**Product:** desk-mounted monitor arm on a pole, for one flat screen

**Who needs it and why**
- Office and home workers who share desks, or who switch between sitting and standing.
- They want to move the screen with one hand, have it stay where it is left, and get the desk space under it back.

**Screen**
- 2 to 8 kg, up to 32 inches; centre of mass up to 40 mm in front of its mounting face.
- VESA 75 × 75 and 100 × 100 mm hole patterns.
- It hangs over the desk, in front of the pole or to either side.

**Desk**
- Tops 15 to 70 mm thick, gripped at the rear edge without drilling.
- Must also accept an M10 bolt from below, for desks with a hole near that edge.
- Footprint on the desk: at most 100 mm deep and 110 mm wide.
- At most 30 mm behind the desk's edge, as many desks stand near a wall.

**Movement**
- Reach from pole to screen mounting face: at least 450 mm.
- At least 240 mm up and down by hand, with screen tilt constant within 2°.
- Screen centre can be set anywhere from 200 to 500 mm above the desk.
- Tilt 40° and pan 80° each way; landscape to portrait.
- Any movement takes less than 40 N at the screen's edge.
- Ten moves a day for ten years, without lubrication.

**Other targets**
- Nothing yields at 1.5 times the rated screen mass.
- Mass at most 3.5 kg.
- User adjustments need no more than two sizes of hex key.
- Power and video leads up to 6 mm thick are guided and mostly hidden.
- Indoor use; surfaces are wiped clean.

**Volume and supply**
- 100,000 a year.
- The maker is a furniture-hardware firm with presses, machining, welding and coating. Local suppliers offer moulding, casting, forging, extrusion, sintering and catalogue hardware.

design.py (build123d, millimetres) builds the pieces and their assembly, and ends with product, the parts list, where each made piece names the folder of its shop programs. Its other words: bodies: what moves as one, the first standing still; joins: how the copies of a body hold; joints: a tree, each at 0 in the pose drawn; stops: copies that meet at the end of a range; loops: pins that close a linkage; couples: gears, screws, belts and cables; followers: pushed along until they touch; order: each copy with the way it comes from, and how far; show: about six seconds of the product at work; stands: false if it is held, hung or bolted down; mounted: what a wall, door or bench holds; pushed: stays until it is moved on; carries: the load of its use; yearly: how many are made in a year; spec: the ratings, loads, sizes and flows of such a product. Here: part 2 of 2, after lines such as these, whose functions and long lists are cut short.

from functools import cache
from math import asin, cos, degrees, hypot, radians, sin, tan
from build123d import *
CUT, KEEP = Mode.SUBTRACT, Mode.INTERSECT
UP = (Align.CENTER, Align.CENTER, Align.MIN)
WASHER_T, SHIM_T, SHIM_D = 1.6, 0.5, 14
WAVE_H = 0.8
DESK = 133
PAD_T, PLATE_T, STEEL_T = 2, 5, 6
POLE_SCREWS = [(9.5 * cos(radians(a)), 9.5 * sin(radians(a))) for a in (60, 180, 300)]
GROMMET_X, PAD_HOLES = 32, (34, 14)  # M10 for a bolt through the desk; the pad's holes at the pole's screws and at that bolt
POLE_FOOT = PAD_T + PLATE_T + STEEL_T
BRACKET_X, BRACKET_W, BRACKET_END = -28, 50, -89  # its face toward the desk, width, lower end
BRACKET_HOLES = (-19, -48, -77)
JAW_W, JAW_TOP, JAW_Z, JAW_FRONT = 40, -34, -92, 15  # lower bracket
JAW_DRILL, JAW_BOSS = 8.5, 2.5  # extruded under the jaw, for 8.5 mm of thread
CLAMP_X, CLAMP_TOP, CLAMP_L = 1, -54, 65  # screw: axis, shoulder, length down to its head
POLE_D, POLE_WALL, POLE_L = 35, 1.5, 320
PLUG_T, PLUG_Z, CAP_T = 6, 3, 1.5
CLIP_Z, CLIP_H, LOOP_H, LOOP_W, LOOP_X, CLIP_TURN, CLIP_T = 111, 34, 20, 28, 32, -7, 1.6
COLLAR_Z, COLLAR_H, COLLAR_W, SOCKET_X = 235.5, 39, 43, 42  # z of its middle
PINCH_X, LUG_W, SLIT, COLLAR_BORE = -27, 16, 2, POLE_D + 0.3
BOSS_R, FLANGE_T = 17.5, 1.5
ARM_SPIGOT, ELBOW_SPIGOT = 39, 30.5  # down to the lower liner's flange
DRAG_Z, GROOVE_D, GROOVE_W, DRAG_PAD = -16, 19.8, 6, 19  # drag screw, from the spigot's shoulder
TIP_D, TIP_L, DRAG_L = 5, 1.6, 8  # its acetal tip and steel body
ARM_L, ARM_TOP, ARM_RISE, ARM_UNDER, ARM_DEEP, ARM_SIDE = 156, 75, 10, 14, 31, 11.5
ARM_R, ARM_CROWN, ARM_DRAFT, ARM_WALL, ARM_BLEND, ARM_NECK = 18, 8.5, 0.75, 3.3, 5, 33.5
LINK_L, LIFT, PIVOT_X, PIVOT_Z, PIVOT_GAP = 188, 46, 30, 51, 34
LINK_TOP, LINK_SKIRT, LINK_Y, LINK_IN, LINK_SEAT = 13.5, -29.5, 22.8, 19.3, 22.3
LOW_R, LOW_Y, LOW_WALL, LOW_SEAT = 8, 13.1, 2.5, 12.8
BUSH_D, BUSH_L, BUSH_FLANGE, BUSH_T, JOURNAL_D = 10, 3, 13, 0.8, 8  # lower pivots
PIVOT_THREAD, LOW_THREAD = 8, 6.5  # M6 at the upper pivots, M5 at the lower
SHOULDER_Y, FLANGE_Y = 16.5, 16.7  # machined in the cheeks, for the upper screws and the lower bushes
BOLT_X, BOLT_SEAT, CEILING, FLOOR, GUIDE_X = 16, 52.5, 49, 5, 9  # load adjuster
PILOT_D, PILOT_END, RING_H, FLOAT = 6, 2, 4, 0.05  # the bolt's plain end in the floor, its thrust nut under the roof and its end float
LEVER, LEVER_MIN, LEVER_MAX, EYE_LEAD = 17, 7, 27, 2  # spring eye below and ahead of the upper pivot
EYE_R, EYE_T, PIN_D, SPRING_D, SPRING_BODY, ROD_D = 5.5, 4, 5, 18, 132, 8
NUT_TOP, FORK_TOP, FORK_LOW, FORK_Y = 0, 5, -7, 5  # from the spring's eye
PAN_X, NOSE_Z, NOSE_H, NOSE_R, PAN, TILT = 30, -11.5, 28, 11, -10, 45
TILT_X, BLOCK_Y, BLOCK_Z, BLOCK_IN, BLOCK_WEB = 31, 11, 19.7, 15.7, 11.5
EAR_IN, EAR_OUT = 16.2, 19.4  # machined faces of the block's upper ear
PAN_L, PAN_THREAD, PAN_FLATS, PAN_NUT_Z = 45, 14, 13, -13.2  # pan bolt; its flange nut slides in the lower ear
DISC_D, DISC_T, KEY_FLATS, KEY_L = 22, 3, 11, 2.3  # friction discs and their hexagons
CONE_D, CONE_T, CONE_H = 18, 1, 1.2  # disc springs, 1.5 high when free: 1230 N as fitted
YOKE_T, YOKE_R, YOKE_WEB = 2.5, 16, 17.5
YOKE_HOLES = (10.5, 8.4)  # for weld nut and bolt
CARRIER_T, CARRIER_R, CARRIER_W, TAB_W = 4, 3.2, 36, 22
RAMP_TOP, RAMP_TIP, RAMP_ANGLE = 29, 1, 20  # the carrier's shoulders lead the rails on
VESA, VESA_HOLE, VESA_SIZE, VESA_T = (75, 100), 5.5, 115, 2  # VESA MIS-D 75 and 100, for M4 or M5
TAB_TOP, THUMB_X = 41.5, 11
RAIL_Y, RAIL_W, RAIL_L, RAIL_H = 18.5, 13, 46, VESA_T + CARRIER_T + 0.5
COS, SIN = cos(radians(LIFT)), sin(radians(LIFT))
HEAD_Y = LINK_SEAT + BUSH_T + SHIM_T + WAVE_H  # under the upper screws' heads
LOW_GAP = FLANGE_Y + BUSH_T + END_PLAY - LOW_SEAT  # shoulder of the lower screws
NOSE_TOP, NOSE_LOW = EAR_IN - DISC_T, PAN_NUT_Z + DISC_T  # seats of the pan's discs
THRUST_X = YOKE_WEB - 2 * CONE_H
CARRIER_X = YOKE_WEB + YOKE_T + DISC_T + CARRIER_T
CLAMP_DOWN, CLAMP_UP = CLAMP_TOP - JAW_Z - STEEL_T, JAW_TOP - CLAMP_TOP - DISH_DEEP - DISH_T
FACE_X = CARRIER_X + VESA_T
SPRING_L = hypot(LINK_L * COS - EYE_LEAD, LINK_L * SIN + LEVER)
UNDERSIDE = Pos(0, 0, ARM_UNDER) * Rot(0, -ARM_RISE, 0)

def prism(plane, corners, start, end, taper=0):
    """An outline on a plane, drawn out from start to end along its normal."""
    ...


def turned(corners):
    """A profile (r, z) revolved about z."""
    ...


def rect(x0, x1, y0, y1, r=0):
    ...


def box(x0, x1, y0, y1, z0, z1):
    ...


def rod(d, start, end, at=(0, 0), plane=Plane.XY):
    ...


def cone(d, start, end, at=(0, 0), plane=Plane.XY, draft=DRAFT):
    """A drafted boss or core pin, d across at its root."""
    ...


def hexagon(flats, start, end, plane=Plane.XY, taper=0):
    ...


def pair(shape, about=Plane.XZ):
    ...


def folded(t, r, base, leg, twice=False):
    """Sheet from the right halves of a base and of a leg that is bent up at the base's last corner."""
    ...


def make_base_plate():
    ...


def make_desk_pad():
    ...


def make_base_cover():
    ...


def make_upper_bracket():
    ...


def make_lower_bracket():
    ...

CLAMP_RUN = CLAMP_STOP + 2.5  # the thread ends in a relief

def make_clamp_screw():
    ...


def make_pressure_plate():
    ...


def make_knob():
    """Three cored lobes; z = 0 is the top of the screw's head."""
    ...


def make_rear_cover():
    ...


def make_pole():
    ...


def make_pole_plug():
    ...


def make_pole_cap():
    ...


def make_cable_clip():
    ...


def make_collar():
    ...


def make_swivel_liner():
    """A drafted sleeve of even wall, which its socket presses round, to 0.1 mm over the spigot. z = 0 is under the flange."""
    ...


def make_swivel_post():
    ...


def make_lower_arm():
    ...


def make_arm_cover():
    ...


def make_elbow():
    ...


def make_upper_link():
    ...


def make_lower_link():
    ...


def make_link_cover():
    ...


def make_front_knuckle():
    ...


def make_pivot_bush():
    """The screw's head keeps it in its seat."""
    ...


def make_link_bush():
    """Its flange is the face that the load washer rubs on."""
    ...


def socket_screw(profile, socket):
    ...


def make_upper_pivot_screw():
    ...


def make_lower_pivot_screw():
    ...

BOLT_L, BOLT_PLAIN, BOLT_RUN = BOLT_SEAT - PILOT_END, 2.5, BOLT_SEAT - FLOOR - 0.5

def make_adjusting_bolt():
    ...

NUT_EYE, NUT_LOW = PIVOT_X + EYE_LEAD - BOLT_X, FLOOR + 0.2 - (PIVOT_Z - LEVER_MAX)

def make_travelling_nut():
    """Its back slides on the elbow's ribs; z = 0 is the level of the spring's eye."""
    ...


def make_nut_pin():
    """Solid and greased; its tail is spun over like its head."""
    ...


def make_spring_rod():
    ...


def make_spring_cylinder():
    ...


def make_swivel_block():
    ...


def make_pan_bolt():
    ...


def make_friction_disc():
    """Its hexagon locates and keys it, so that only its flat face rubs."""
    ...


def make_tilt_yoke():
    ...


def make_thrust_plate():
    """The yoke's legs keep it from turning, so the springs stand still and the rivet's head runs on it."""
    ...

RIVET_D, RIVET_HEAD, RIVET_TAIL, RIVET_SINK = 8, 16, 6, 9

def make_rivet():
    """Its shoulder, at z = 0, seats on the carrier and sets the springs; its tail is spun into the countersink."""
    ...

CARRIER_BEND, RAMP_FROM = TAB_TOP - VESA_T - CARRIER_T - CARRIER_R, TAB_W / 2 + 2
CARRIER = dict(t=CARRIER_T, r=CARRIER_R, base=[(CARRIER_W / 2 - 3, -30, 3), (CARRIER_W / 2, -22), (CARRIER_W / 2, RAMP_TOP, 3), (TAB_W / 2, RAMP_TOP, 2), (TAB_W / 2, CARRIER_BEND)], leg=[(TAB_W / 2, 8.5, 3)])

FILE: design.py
def make_carrier():
    with BuildPart() as p:
        add(folded(**CARRIER))
        Hole(RIVET_TAIL / 2)
        Cone(RIVET_SINK / 2, RIVET_TAIL / 2, (RIVET_SINK - RIVET_TAIL) / 2, align=UP, mode=CUT)
        ramp = [(RAMP_TOP, RAMP_TIP), (RAMP_TOP, CARRIER_T), (RAMP_TOP - (CARRIER_T - RAMP_TIP) / tan(radians(RAMP_ANGLE)), CARRIER_T)]
        add(pair(prism(Plane.YZ, ramp, RAMP_FROM, CARRIER_W), Plane.YZ), mode=CUT)
        add(rod(4, -TAB_TOP, -CARRIER_BEND, (0, THUMB_X - VESA_T), Plane.XZ), mode=CUT)
    return p.part


EDGE, VESA_BEND = VESA_SIZE / 2, TAB_TOP - VESA_T - 1.5

VESA_PLATE = dict(t=VESA_T, r=1.5, leg=[(12, 13.5, 3)], base=[
    (15, -39.5, 1), (30, -EDGE, 2), (EDGE, -EDGE, 5), (EDGE, -33, 2), (35, -19, 26), (35, 19, 26), (EDGE, 33, 2), (EDGE, EDGE, 5), (30, EDGE, 2), (14.5, VESA_BEND, 1), (12, VESA_BEND)])
VESA_HOLES = [(i * s / 2, j * s / 2) for s in VESA for i in (-1, 1) for j in (-1, 1)]


def make_vesa_plate():
    root, tip, knee = RAIL_Y + RAIL_W / 2, RAIL_Y - RAIL_W / 2, VESA_T / 2 * tan(radians(22.5))
    end = tip + RAIL_H * (2 ** 0.5 - 1)
    rail = [(root - knee, 0), (root - knee - RAIL_H, RAIL_H), (end, RAIL_H), (end, RAIL_H + VESA_T), (root + knee - RAIL_H, RAIL_H + VESA_T), (root + knee, VESA_T), (root + knee, 0)]
    with BuildPart() as p:
        add(folded(**VESA_PLATE))
        with Locations(*VESA_HOLES):
            Hole(VESA_HOLE / 2)
        add([rod(5.5, -TAB_TOP, -VESA_BEND, (0, THUMB_X), Plane.XZ), *pair(box(tip, root, -RAIL_L / 2, RAIL_L / 2, 0, VESA_T), Plane.YZ)], mode=CUT)
        add(pair(prism(Plane.XZ, rail, -RAIL_L / 2, RAIL_L / 2), Plane.YZ))  # lanced rails that slide over the carrier
    return p.part


# ---- Bought parts

def shank(d, length):
    return [(0, -length), (d / 2 - 0.6, -length), (d / 2, 0.6 - length)]


def button_screw(length):
    return socket_screw([*shank(6, length), (3, 0), (5.25, 0), (5.25, 0.5), (4.75, 1.3), (2.5, 3.3), (0, 3.3)], dict(flats=4, start=1.2, end=4))


def washer(bore, d, t):
    return turned(rect(bore / 2, d / 2, 0, t))


def disc_spring():
    """Its rim stands on z = 0."""
    return turned([(CONE_D / 2, 0), (CONE_D / 2, CONE_T), (4.1, CONE_H), (4.1, CONE_H - CONE_T)])


def weld_nut():
    with BuildPart() as p:
        add([hexagon(14, 0, 6.5), rod(YOKE_HOLES[1] - 0.1, -0.9, 0)])
        Hole(4)
    return p.part


def locknut(d, flats, high, total):
    with BuildPart() as p:
        add([hexagon(flats, 0, high), cone(flats * 0.94, high, total, draft=20)])
        Hole(d / 2)
    return p.part


def flange_nut():
    with BuildPart() as p:
        add([hexagon(PAN_FLATS, 0, 7), turned([(0, 0), (8.95, 0), (8.95, 1.2), (6.3, 2.1), (6, 9.4), (0, 9.4)])])
        Hole(4)
    return p.part


def thin_nut():
    with BuildPart() as p:
        add(hexagon(13, 0, RING_H))
        add(turned([(4, 0), (6.5, 0), (7.6, 0.8), (7.6, RING_H - 0.8), (6.5, RING_H), (4, RING_H)]), mode=KEEP)
    return p.part


def thumb_screw():
    with BuildPart() as p:
        add(turned([*shank(4, 6), (2, 0), (4, 0), (4, 4), (7, 4, 0.8), (7, 11, 0.8), (0, 11)]))
        with PolarLocations(7.3, 18):
            add(rod(1.6, 4, 11), mode=CUT)
    return p.part


# ---- Places

def frame(origin, x_dir, z_dir):
    return Plane(origin, x_dir, z_dir).location


def sides(at, y):
    """Two places at -y and +y whose z points outward."""
    return [at * Pos(0, s * y, 0) * Rot(-s * 90, 0, 0) for s in (-1, 1)]


BASE = Pos(0, 0, DESK)
CLAMP = BASE * Pos(CLAMP_X, 0, CLAMP_TOP) * Rot(0, 0, 45)
COLLAR = BASE * Pos(0, 0, COLLAR_Z)
ARM = COLLAR * Pos(SOCKET_X, 0, COLLAR_H / 2 + FLANGE_T)
ELBOW = ARM * Pos(ARM_L, 0, ARM_TOP + FLANGE_T)
REAR_UP = ELBOW * Pos(PIVOT_X, 0, PIVOT_Z)
FRONT_UP = REAR_UP * Pos(LINK_L * COS, 0, LINK_L * SIN)
REAR_LOW, FRONT_LOW = (at * Pos(0, 0, -PIVOT_GAP) for at in (REAR_UP, FRONT_UP))
EYE = REAR_UP * Pos(EYE_LEAD, 0, -LEVER)
SPRING_ANGLE = degrees(asin((LINK_L * SIN + LEVER) / SPRING_L))
RAISED, ALONG_SPRING = Rot(0, -LIFT, 0), Rot(0, -SPRING_ANGLE, 0)
NOSE = FRONT_UP * Pos(PAN_X, 0, NOSE_Z)
BLOCK = NOSE * Rot(0, 0, PAN)
HEAD = BLOCK * Pos(TILT_X, 0, 0)

if __name__ == "__main__":
    low_bush, link_bush, disc, liner = make_pivot_bush(), make_link_bush(), make_friction_disc(), make_swivel_liner()
    upper_screw, lower_screw = make_upper_pivot_screw(), make_lower_pivot_screw()
    shim, wave, m6_washer, spring = washer(10.1, SHIM_D, SHIM_T), washer(10.2, SHIM_D, WAVE_H), washer(6.4, 12, WASHER_T), disc_spring()
    pole_screw = socket_screw([*shank(6, 20), (3, -3.72), (6.7, 0), (0, 0)], dict(flats=4, start=-2.5, end=0))
    drag_screw = socket_screw([*shank(8, DRAG_L), (4, 0), (0, 0)], dict(flats=4, start=-3.1, end=0))
    tilt_bolt = socket_screw([*shank(8, 45), (4, 0), (6.5, 0), (6.5, 7.2), (5.8, 8), (0, 8)], dict(flats=6, start=3.6, end=8))
    upper = lambda y: [*sides(REAR_UP, y), *sides(FRONT_UP, y)]
    lower = lambda y: [*sides(REAR_LOW, y), *sides(FRONT_LOW, y)]
    drags = [sides(at * Pos(0, 0, DRAG_Z), GROOVE_D / 2 + TIP_L + DRAG_L)[1] for at in (ARM, ELBOW)]
    pinch, yoke_y = COLLAR * Pos(PINCH_X, 0, 0), BLOCK_Y + DISC_T + YOKE_T
    facing = lambda x: HEAD * frame((x, 0, 0), (0, -1, 0), (-1, 0, 0))
    tilt_seat = sides(HEAD, yoke_y + CONE_H + CONE_T)[1]  # where the rims of two nested pairs meet
    tilt_springs = [tilt_seat * Rot(a, 0, 0) * Pos(0, 0, z) for a, z in ((180, CONE_T), (180, 0), (0, 0), (0, CONE_T))]
    web = HEAD * frame((YOKE_WEB + YOKE_T, 0, 0), (0, 0, 1), (-1, 0, 0))
    assembly = Compound(children=[
        BASE * Pos(0, 0, PAD_T) * make_base_plate(),  # Base plate-1
        BASE * make_desk_pad(),  # Desk pad-1
        BASE * make_base_cover(),  # Base cover-1
        BASE * frame((0, 0, POLE_FOOT), (0, -1, 0), (0, 0, -1)) * make_upper_bracket(),  # Upper bracket-1
        BASE * frame((CLAMP_X, 0, JAW_Z), (0, 1, 0), (0, 0, 1)) * make_lower_bracket(),  # Lower bracket-1
        *[BASE * Pos(BRACKET_X - STEEL_T, 0, z) * Rot(0, -90, 0) * button_screw(12) for z in BRACKET_HOLES[1:]],  # Bracket screw
        BASE * make_rear_cover(),  # Rear cover-1
        CLAMP * make_clamp_screw(),  # Clamp screw-1
        CLAMP * Pos(0, 0, -CLAMP_L) * make_knob(),  # Knob-1
        BASE * Pos(CLAMP_X, 0, CLAMP_TOP) * make_pressure_plate(),  # Pressure plate-1
        BASE * Pos(0, 0, POLE_FOOT) * make_pole(),  # Pole-1
        BASE * Pos(0, 0, POLE_FOOT + PLUG_Z) * make_pole_plug(),  # Pole plug-1
        *[BASE * Pos(x, y, PAD_T + 0.2) * Rot(180, 0, 0) * pole_screw for x, y in POLE_SCREWS],  # Pole screw
        BASE * Pos(0, 0, POLE_FOOT + POLE_L) * make_pole_cap(),  # Pole cap-1
        BASE * Pos(0, 0, CLIP_Z) * Rot(0, 0, CLIP_TURN) * make_cable_clip(),  # Cable clip-1
        COLLAR * make_collar(),  # Collar-1
        sides(pinch, LUG_W / 2)[0] * m6_washer,  # Pinch washer-1
        sides(pinch, LUG_W / 2 + WASHER_T)[0] * button_screw(25),  # Pinch screw-1
        sides(pinch, LUG_W / 2)[1] * locknut(6, 10, 5.2, 7),  # Pinch nut-1
        *[place * liner for at, long in ((ARM, ARM_SPIGOT), (ELBOW, ELBOW_SPIGOT)) for place in (at * Pos(0, 0, -FLANGE_T), at * Pos(0, 0, -long) * Rot(180, 0, 0))],  # Swivel liner
        *[at * drag_screw for at in drags],  # Drag screw
        *[at * rod(TIP_D, -DRAG_L - TIP_L, -DRAG_L) for at in drags],  # Drag tip
        ARM * make_lower_arm(),  # Lower arm-1
        ARM * make_swivel_post(),  # Swivel post-1
        ARM * UNDERSIDE * make_arm_cover(),  # Arm cover-1
        ELBOW * make_elbow(),  # Elbow-1
        ELBOW * Pos(BOLT_X, 0, BOLT_SEAT) * make_adjusting_bolt(),  # Adjusting bolt-1
        ELBOW * Pos(BOLT_X, 0, CEILING - FLOAT - SHIM_T) * washer(8.1, SHIM_D, SHIM_T),  # Thrust washer-1
        ELBOW * Pos(BOLT_X, 0, CEILING - FLOAT - SHIM_T - RING_H) * thin_nut(),  # Thrust nut-1
        EYE * Pos(-NUT_EYE, 0, 0) * make_travelling_nut(),  # Travelling nut-1
        sides(EYE, 0)[1] * make_nut_pin(),  # Nut pin-1
        EYE * ALONG_SPRING * make_spring_rod(),  # Spring rod-1
        FRONT_UP * ALONG_SPRING * Rot(0, 180, 0) * make_spring_cylinder(),  # Spring cylinder-1
        sides(FRONT_UP, -8)[0] * rod(PIN_D, 0, 16),  # Knuckle pin-1
        REAR_UP * RAISED * make_upper_link(),  # Upper link-1
        REAR_LOW * RAISED * make_lower_link(),  # Lower link-1
        REAR_LOW * RAISED * Pos(0, 0, -LOW_R) * make_link_cover(),  # Link cover-1
        FRONT_UP * make_front_knuckle(),  # Front knuckle-1
        *[at * link_bush for at in upper(LINK_SEAT)],  # Link bush
        *[at * shim for at in upper(LINK_SEAT + BUSH_T)],  # Load washer
        *[at * wave for at in upper(HEAD_Y - WAVE_H)],  # Wave washer
        *[at * upper_screw for at in upper(HEAD_Y)],  # Upper pivot screw
        *[at * low_bush for at in lower(FLANGE_Y)],  # Pivot bush
        *[at * lower_screw for at in lower(LOW_SEAT + LOW_GAP)],  # Lower pivot screw
        BLOCK * make_swivel_block(),  # Swivel block-1
        BLOCK * Pos(0, 0, EAR_OUT + CONE_H) * make_pan_bolt(),  # Pan bolt-1
        BLOCK * Pos(0, 0, PAN_NUT_Z) * Rot(180, 0, 30) * flange_nut(),  # Pan nut-1
        *[at * disc for at in [*sides(HEAD, BLOCK_Y), web * Rot(180, 0, 0), NOSE * Pos(0, 0, NOSE_TOP), NOSE * Pos(0, 0, NOSE_LOW) * Rot(180, 0, 0)]],  # Friction disc
        *[at * spring for at in [facing(YOKE_WEB), facing(THRUST_X) * Rot(180, 0, 0), BLOCK * Pos(0, 0, EAR_OUT), *tilt_springs]],  # Disc spring
        web * make_tilt_yoke(),  # Tilt yoke-1
        tilt_seat * Pos(0, 0, CONE_H + CONE_T) * tilt_bolt,  # Tilt bolt-1
        sides(HEAD, yoke_y)[0] * Rot(0, 0, 30) * weld_nut(),  # Tilt nut-1
        facing(THRUST_X) * make_thrust_plate(),  # Thrust plate-1
        HEAD * Pos(CARRIER_X - CARRIER_T, 0, 0) * Rot(0, 90, 0) * make_rivet(),  # Rivet-1
        facing(CARRIER_X) * make_carrier(),  # Carrier-1
        facing(FACE_X) * make_vesa_plate(),  # VESA plate-1
        HEAD * Pos(FACE_X - THUMB_X, 0, TAB_TOP) * thumb_screw(),  # Thumb screw-1
    ])


def point(at):
    return [round(v, 3) for v in at.position]


def way(at, v):
    return list((at * Pos(*v)).position - at.position)


def made(name, material, finish, **more):
    return {name: dict(folder=name.lower().replace(" ", "_"), material=material, finish=finish, **more)}


def copies(name, *numbers):
    return [f"{name}-{n}" for n in numbers]

def thread(male, d, start, end):
    return {"male": male, "d": d, "pitch": {4: 0.7, 5: 0.8, 6: 1, 8: 1.25, 10: 1.5}[d], "from": start, "to": end}


def hinge(name, on, moves, at, axis, **more):
    return dict(name=name, type="hinge", on=on, moves=moves, at=point(at), axis=axis, **more)


def put(names, direction, travel):
    return {"put": [names] if isinstance(names, str) else names, "from": direction, "travel": travel}


def both(name, first, travel, axis=(0, 1, 0)):
    """Two copies that come from opposite sides."""
    return [put(f"{name}-{first}", [-v for v in axis], travel), put(f"{name}-{first + 1}", axis, travel)]


BLACK, PLASTIC, ZINC = "#303032 paint", "#262628 plastic", "zinc steel"
CAST, NYLON, ACETAL, PLATE, STRONG, SCREW_STEEL = "aluminium A380", "PA6-GF30", "acetal (POM)", "mild steel S235", "structural steel S355", "bolt steel 23MnB4"
X, Y, Z, DOWN, BACK, NEAR = (1, 0, 0), (0, 1, 0), (0, 0, 1), (0, 0, -1), (-1, 0, 0), (0, -1, 0)
ALONG, ABOVE, BELOW = (COS, 0, SIN), (-SIN, 0, COS), (SIN, 0, -COS)
AHEAD, ACROSS = way(HEAD, X), way(HEAD, Y)
SWING = 180 - degrees(asin((ARM_R - 0.1 + POLE_D / 2) / SOCKET_X))
TURNS = 360 / 1.25  # degrees of the adjusting bolt for 1 mm of lever
GAS_SPRING = "gas spring 18/8, stroke 45, 210 mm between eyes, 650 N"  # length, eyes and charge to order
DRAG_SCREW = "socket set screw M8x8 with acetal tip and locking patch"
PIVOT_SET = ("Upper pivot screw", "Wave washer", "Load washer")
HARD_WASHER = {"finish": "blackened steel", "material": "spring steel"}

product = {
    "name": "Pole-mounted gas-spring monitor arm",
    "yearly": 100000,
    "pieces": {
        **made("Base plate", PLATE, ZINC, threads=[thread(False, 10, (GROMMET_X, 0, 0), (GROMMET_X, 0, PLATE_T))]),
        **made("Desk pad", "rubber", "black rubber"),
        **made("Base cover", "ABS", PLASTIC),
        # both brackets are cold-forming coil, S355MC, which bears a bend radius of one thickness
        **made("Upper bracket", STRONG, ZINC),
        **made("Lower bracket", STRONG, ZINC, threads=[thread(False, 10, (0, 0, -JAW_BOSS), (0, 0, STEEL_T))]),
        **made("Rear cover", "ABS", PLASTIC),
        **made("Clamp screw", "cold-heading steel C10C", ZINC, set=True, threads=[thread(True, 10, (0, 0, 0), (0, 0, CLAMP_RUN))]),
        **made("Knob", NYLON, PLASTIC),
        **made("Pressure plate", PLATE, ZINC),
        **made("Pole", PLATE, BLACK),
        **made("Pole plug", PLATE, BLACK),
        **made("Pole cap", "PP", PLASTIC),
        **made("Cable clip", "ABS", PLASTIC, flexible=True),
        **made("Collar", CAST, BLACK),
        **made("Swivel liner", ACETAL, PLASTIC),
        **made("Lower arm", CAST, BLACK),
        **made("Swivel post", STRONG, ZINC),
        **made("Arm cover", "ABS", PLASTIC),
        **made("Elbow", CAST, BLACK, threads=[thread(False, 6, (PIVOT_X, s * SHOULDER_Y, PIVOT_Z), (PIVOT_X, s * 8.5, PIVOT_Z)) for s in (-1, 1)]),
        **made("Adjusting bolt", SCREW_STEEL, ZINC, threads=[thread(True, 8, (0, 0, -BOLT_RUN), (0, 0, -BOLT_PLAIN))]),
        **made("Travelling nut", "sintered steel", "blackened steel", threads=[thread(False, 8, (0, 0, NUT_LOW), (0, 0, NUT_TOP))]),
        **made("Upper link", CAST, BLACK),
        **made("Lower link", CAST, BLACK, threads=[thread(False, 5, (x, s * LOW_SEAT, 0), (x, s * 6, 0)) for x in (0, LINK_L) for s in (-1, 1)]),
        **made("Link cover", "ABS", PLASTIC),
        **made("Nut pin", "cold-heading steel C10C", ZINC, set=True),
        **made("Front knuckle", CAST, BLACK, threads=[thread(False, 6, (0, s * SHOULDER_Y, 0), (0, s * 7, 0)) for s in (-1, 1)]),
        **made("Pivot bush", ACETAL, PLASTIC),
        **made("Link bush", ACETAL, PLASTIC),
        **made("Upper pivot screw", SCREW_STEEL, ZINC, threads=[thread(True, 6, (0, 0, SHOULDER_Y - HEAD_Y - PIVOT_THREAD), (0, 0, SHOULDER_Y - HEAD_Y - 1.2))]),
        **made("Lower pivot screw", SCREW_STEEL, ZINC, threads=[thread(True, 5, (0, 0, -LOW_GAP - LOW_THREAD), (0, 0, -LOW_GAP - 1))]),
        **made("Swivel block", CAST, BLACK),
        **made("Pan bolt", SCREW_STEEL, "blackened steel", threads=[thread(True, 8, (0, 0, -PAN_L), (0, 0, PAN_THREAD - PAN_L))]),
        **made("Friction disc", NYLON, PLASTIC),
        **made("Tilt yoke", STRONG, BLACK),
        **made("Thrust plate", "phosphor bronze", "phosphor bronze"),
        **made("Rivet", "cold-heading steel C10C", ZINC, set=True),
        **made("Carrier", PLATE, BLACK),
        **made("VESA plate", "steel DC01", "#48484a paint"),
        "Spring cylinder": {"bought": GAS_SPRING, "finish": "black paint", "material": PLATE, "grams": 105},
        "Spring rod": {"bought": GAS_SPRING, "finish": "chrome", "material": "steel C45", "grams": 40},
        "Thumb screw": {"bought": "knurled thumb screw M4x6", "finish": "blackened steel", "material": PLATE, "grams": 10, "threads": [thread(True, 4, (0, 0, 0), (0, 0, -6))]},
        # the bracket, pole and tilt screws carry a locking patch
        "Bracket screw": {"bought": "ISO7380 M6x12", "finish": "blackened steel"},
        "Pole screw": {"bought": "ISO10642 M6x20"},
        "Pinch screw": {"bought": "ISO7380 M6x25", "finish": "blackened steel"},
        "Pinch washer": {"bought": "ISO7089 M6"},
        "Pinch nut": {"bought": "ISO7040 M6"},
        "Drag screw": {"bought": DRAG_SCREW, "finish": "blackened steel", "material": "steel C45", "grams": 2, "threads": [thread(True, 8, (0, 0, 0), (0, 0, -DRAG_L))]},
        "Drag tip": {"bought": DRAG_SCREW, "finish": PLASTIC, "material": ACETAL, "grams": 0.1},
        "Thrust nut": {"bought": "ISO4035 M8"},
        "Thrust washer": {"bought": "shim washer DIN 988 8 x 14 x 0.5", "grams": 0.4, **HARD_WASHER},
        "Knuckle pin": {"bought": "ISO2338 5x16"},
        "Load washer": {"bought": "shim washer 10 x 14 x 0.5", "grams": 0.3, **HARD_WASHER},
        "Wave washer": {"bought": "wave spring washer 10.2 x 14 x 0.3, free height 1.6, 120 N at 0.8", "grams": 0.2, **HARD_WASHER},
        "Pan nut": {"bought": "flange lock nut DIN 6926 M8", "finish": "blackened steel", "material": PLATE, "grams": 7, "threads": [thread(False, 8, (0, 0, 0), (0, 0, 9.4))]},
        "Tilt bolt": {"bought": "ISO4762 M8x45", "finish": "blackened steel"},
        "Tilt nut": {"bought": "weld nut DIN 929 M8", "finish": BLACK, "material": PLATE, "grams": 6, "threads": [thread(False, 8, (0, 0, -0.9), (0, 0, 6.5))]},
        "Disc spring": {"bought": "disc spring 18 x 8.2 x 1, free height 1.5, 1230 N at 1.2", "grams": 1.6, **HARD_WASHER},
    },
    "bodies": {
        "base": ["Base plate-1"],
        "clamp screw": ["Clamp screw-1", "Knob-1"],
        "pressure plate": ["Pressure plate-1"],
        "collar": ["Collar-1", "Pinch screw-1", "Pinch washer-1", "Pinch nut-1", *copies("Swivel liner", 1, 2), "Drag screw-1", "Drag tip-1"],
        "arm": ["Lower arm-1", "Swivel post-1", "Arm cover-1", *copies("Swivel liner", 3, 4), "Drag screw-2", "Drag tip-2"],
        "elbow": ["Elbow-1", *[f"{name}-{k}" for name in (*PIVOT_SET, "Pivot bush") for k in (1, 2)]],
        "bolt": ["Adjusting bolt-1", "Thrust nut-1", "Thrust washer-1"],
        "nut": ["Travelling nut-1", "Nut pin-1"],
        "rod": ["Spring rod-1"],
        "cylinder": ["Spring cylinder-1"],
        "upper link": ["Upper link-1", *copies("Link bush", 1, 2, 3, 4)],
        "lower link": ["Lower link-1", "Link cover-1", *copies("Lower pivot screw", 1, 2, 3, 4)],
        "knuckle": ["Front knuckle-1", "Knuckle pin-1", *[f"{name}-{k}" for name in (*PIVOT_SET, "Pivot bush") for k in (3, 4)], *copies("Friction disc", 4, 5)],
        "block": ["Swivel block-1", "Pan bolt-1", "Pan nut-1", "Disc spring-3", *copies("Friction disc", 1, 2)],
        "yoke": ["Tilt yoke-1", "Tilt bolt-1", "Tilt nut-1", "Friction disc-3", *copies("Disc spring", 1, 2, 4, 5, 6, 7), "Thrust plate-1"],
        "plate": ["VESA plate-1", "Carrier-1", "Rivet-1", "Thumb screw-1"],
    },
    "joins": [
        ["Pole plug-1", "Pole-1", "weld"],  # a MIG fillet inside the foot
        *[[f"Upper pivot screw-{k + 1}", seat, "glue"] for k, seat in enumerate(2 * ["Elbow-1"] + 2 * ["Front knuckle-1"])],  # thread locker
        ["Thrust nut-1", "Adjusting bolt-1", "glue"],  # set to the end float with high-strength thread locker
        *[[f"Lower pivot screw-{k + 1}", "Lower link-1", "glue"] for k in range(4)],  # thread locker
        ["Base cover-1", "Base plate-1", "press"], ["Desk pad-1", "Base plate-1", "glue"], ["Rear cover-1", "Upper bracket-1", "snap"],
        ["Knob-1", "Clamp screw-1", "overmould"], ["Pole cap-1", "Pole-1", "press"], ["Cable clip-1", "Pole-1", "clamp"],
        *[[f"Swivel liner-{k + 1}", seat, "press"] for k, seat in enumerate(2 * ["Collar-1"] + 2 * ["Lower arm-1"])],
        ["Arm cover-1", "Lower arm-1", "snap"], ["Link cover-1", "Lower link-1", "snap"],
        ["Swivel post-1", "Lower arm-1", "press"], ["Tilt nut-1", "Tilt yoke-1", "weld"], ["Nut pin-1", "Travelling nut-1", "stake"], ["Rivet-1", "Carrier-1", "stake"],
        *[[f"Pivot bush-{k + 1}", seat, "press"] for k, seat in enumerate(2 * ["Elbow-1"] + 2 * ["Front knuckle-1"])],
        *[[f"Link bush-{k + 1}", "Upper link-1", "press"] for k in range(4)],
        *[[f"Friction disc-{k + 1}", seat, "press"] for k, seat in enumerate(2 * ["Swivel block-1"] + ["Tilt yoke-1"] + 2 * ["Front knuckle-1"])],
    ],
    "joints": [
        # for desks of 34 to 79 mm; with the lower bracket in the upper pair of holes it takes 10 to 50
        dict(name="clamp", type="screw", on="base", moves="clamp screw", at=point(CLAMP), axis=Z, pitch=1.5, range=[-CLAMP_DOWN * 240, CLAMP_UP * 240]),
        hinge("pad", "clamp screw", "pressure plate", CLAMP, Z),
        # the collar is drawn as bored, before the pinch screw closes it on the pole
        dict(name="height", type="turn-slide", on="base", moves="collar", at=point(COLLAR), axis=Z, range=[CLIP_Z + (CLIP_H + COLLAR_H) / 2 - COLLAR_Z, 75], comes_out=True, holds_by=["Collar-1", "Pole-1"]),
        hinge("shoulder", "collar", "arm", ARM, Z, range=[-SWING, SWING], holds_by=["Drag tip-1", "Swivel post-1"]),
        hinge("elbow", "arm", "elbow", ELBOW, Z, holds_by=["Drag tip-2", "Elbow-1"]),
        # the gas spring's 650 N on a lever of 8 to 25 mm balances 2 to 8 kg and the arm's own 0.7; friction, mostly in the loaded bushes, holds only what is left
        hinge("lift", "elbow", "upper link", REAR_UP, (0, -1, 0), range=[-2 * LIFT, 0], holds_by=["Load washer-1", "Link bush-1"]),
        hinge("level", "upper link", "knuckle", FRONT_UP, Y, holds_by=["Load washer-3", "Link bush-3"]),
        hinge("follow", "elbow", "lower link", REAR_LOW, Y),
        # set with the arm level; the nut's travel ends at the elbow's roof and floor
        hinge("adjust", "elbow", "bolt", ELBOW * Pos(BOLT_X, 0, BOLT_SEAT), Z, range=[(LEVER_MIN - LEVER) * TURNS, (LEVER_MAX - LEVER) * TURNS], after={"lift": -LIFT}),
        dict(name="lever", type="slide", on="elbow", moves="nut", at=point(EYE * Pos(-NUT_EYE, 0, 0)), axis=DOWN),
        hinge("spring eye", "nut", "rod", EYE, Y),
        dict(name="stroke", type="slide", on="rod", moves="cylinder", at=point(EYE), axis=way(ALONG_SPRING, X)),
        hinge("pan", "knuckle", "block", NOSE, Z, range=[-90 - PAN, 90 - PAN], holds_by=["Friction disc-4", "Swivel block-1"]),
        hinge("tilt", "block", "yoke", HEAD, ACROSS, range=[-TILT, TILT], holds_by=["Friction disc-1", "Tilt yoke-1"]),
        hinge("rotate", "yoke", "plate", HEAD * Pos(CARRIER_X, 0, 0), AHEAD, holds_by=["Friction disc-3", "Carrier-1"]),
    ],
    "loops": [{"between": ["lower link", "knuckle"], "at": point(FRONT_LOW), "axis": Y}, {"between": ["cylinder", "knuckle"], "at": point(FRONT_UP), "axis": Y}],
    "couples": [{"follows": "lever", "drive": "adjust", "ratio": 1 / TURNS, "between": ["Travelling nut-1", "Adjusting bolt-1"]}],
    "followers": [{"joint": "pad", "between": ["Pressure plate-1", "Lower bracket-1", "Upper bracket-1"], "pushed": True}],
    "stops": [
        {"joint": "clamp", "at": -CLAMP_DOWN * 240, "between": ["Pressure plate-1", "Lower bracket-1"]}, {"joint": "clamp", "at": CLAMP_UP * 240, "between": ["Clamp screw-1", "Lower bracket-1"]},
        {"joint": "lift", "at": 0, "between": ["Upper link-1", "Front knuckle-1"]}, {"joint": "lift", "at": -2 * LIFT, "between": ["Upper link-1", "Elbow-1"]},
        *[{"joint": "shoulder", "at": a, "between": ["Lower arm-1", "Pole-1"]} for a in (-SWING, SWING)],
        *[{"joint": "tilt", "at": a, "between": ["Tilt yoke-1", "Swivel block-1"]} for a in (-TILT, TILT)],
        *[{"joint": "pan", "at": a - PAN, "between": ["Swivel block-1", "Front knuckle-1"]} for a in (-90, 90)],
    ],
    "order": [
        {"put": ["Pole-1"]}, put("Pole plug-1", DOWN, 20), put("Upper bracket-1", DOWN, 20), put("Base plate-1", X, 90),
        put(copies("Pole screw", 1, 2, 3), DOWN, 30), put("Desk pad-1", DOWN, 10), put("Base cover-1", Z, 350), put("Cable clip-1", Z, 260),
        # the knob is moulded round the screw's head, and the bracket is spun onto the thread
        {"group": "jaw", "steps": [{"put": ["Clamp screw-1"]}, put("Knob-1", DOWN, 20), put("Lower bracket-1", Z, 60), put("Pressure plate-1", Z, 70)]},
        put("@jaw", X, 80), put(copies("Bracket screw", 1, 2), BACK, 20), put("Rear cover-1", BACK, 30),
        put("Collar-1", Z, 130), put("Pinch washer-1", NEAR, 20), put("Pinch screw-1", NEAR, 40), put("Pinch nut-1", Y, 20),
        put("Pole cap-1", Z, 15), *both("Swivel liner", 1, 15, DOWN),
        {"group": "lower arm", "steps": [{"put": ["Lower arm-1"]}, put("Swivel post-1", DOWN, 35), *both("Swivel liner", 3, 25, DOWN), put("Arm cover-1", way(UNDERSIDE, DOWN), 20)]},
        put("@lower arm", Z, 120), put(["Drag screw-1", "Drag tip-1"], Y, 20),
        {"group": "sprung arm", "steps": [
            {"put": ["Elbow-1"]}, *both("Pivot bush", 1, 10),
            {"group": "spring", "steps": [{"put": ["Travelling nut-1"]}, put(["Spring rod-1", "Spring cylinder-1"], way(ALONG_SPRING, X), 30), put("Nut pin-1", NEAR, 20)]},
            # a jig holds washer and nuts in line while the bolt is screwed through them
            put("Thrust washer-1", X, 60), put("Thrust nut-1", X, 60), put("@spring", X, 60), put("Adjusting bolt-1", Z, 70),
            put("Lower link-1", X, 50), *both("Lower pivot screw", 1, 20),
            {"group": "knuckle", "steps": [{"put": ["Front knuckle-1"]}, *both("Pivot bush", 3, 10), *both("Friction disc", 4, 10, DOWN)]},
            # a jig holds the spring compressed until the upper link is screwed on
            put("@knuckle", ALONG, 60), put("Knuckle pin-1", Y, 40), *both("Lower pivot screw", 3, 20),
            {"group": "link", "steps": [{"put": ["Upper link-1"]}, *both("Link bush", 1, 10), *both("Link bush", 3, 10)]}, put("@link", ABOVE, 60),
            *[{"group": f"pivot-{k}", "steps": [{"put": [f"Upper pivot screw-{k}"]}, *[put(f"{name}-{k}", Y if k % 2 else NEAR, 20) for name in PIVOT_SET[1:]]]} for k in (1, 2, 3, 4)],
            *both("@pivot", 1, 25), *both("@pivot", 3, 25), put("Link cover-1", BELOW, 20),
            {"group": "block", "steps": [{"put": ["Swivel block-1"]}, *both("Friction disc", 1, 10, ACROSS), {"put": ["Pan nut-1"], "path": [[0, 0, 10], way(HEAD, (-30, 0, 0))]}]},
            put("@block", AHEAD, 40), put("Disc spring-3", Z, 20), put("Pan bolt-1", Z, 60),
            {"group": "yoke", "steps": [
                {"put": ["Tilt yoke-1"]}, put("Tilt nut-1", way(HEAD, NEAR), 10), put("Friction disc-3", AHEAD, 10),
                {"group": "rivet", "steps": [{"put": ["Rivet-1"]}, *[put(name, AHEAD, 30) for name in ("Thrust plate-1", "Disc spring-2", "Disc spring-1")]]},
                put("@rivet", way(HEAD, BACK), 50), put("Carrier-1", AHEAD, 20)]},
            put("@yoke", AHEAD, 50),
            {"group": "tilt bolt", "steps": [{"put": ["Tilt bolt-1"]}, *[put(name, way(HEAD, NEAR), 50) for name in copies("Disc spring", 7, 6, 5, 4)]]}, put("@tilt bolt", ACROSS, 60)]},
        put("@sprung arm", Z, 50), put(["Drag screw-2", "Drag tip-2"], Y, 20), put("VESA plate-1", Z, 110), put("Thumb screw-1", Z, 20),
    ],
    "show": [
        {"move": {"lift": -80}, "seconds": 1.5}, {"move": {"lift": -35, "shoulder": -40, "elbow": 60}, "seconds": 1.3},
        {"move": {"pan": -35, "tilt": -20}, "seconds": 1}, {"move": {"rotate": 90}, "seconds": 1},
        {"move": {"lift": 0, "shoulder": 0, "elbow": 0, "pan": 0, "tilt": 0, "rotate": 0}, "seconds": 1.5},
    ],
    "carries": [{"on": ["VESA plate-1"], "newtons": 80}],
    "stands": False,
    "mounted": ["Desk pad-1"],  # the desk is gripped between this pad and the pressure plate
    "spec": {"grams": 3000, "mates": [["VESA plate-1", "VESA 75"], ["VESA plate-1", "VESA 100"], ["Base plate-1", "M10"]],
             "loads": [{"on": "VESA plate-1", "newtons": 80, "way": DOWN, "at": point(HEAD * Pos(FACE_X + 40, 0, 0))}, {"joint": "clamp", "newton_metres": 3}]},
}
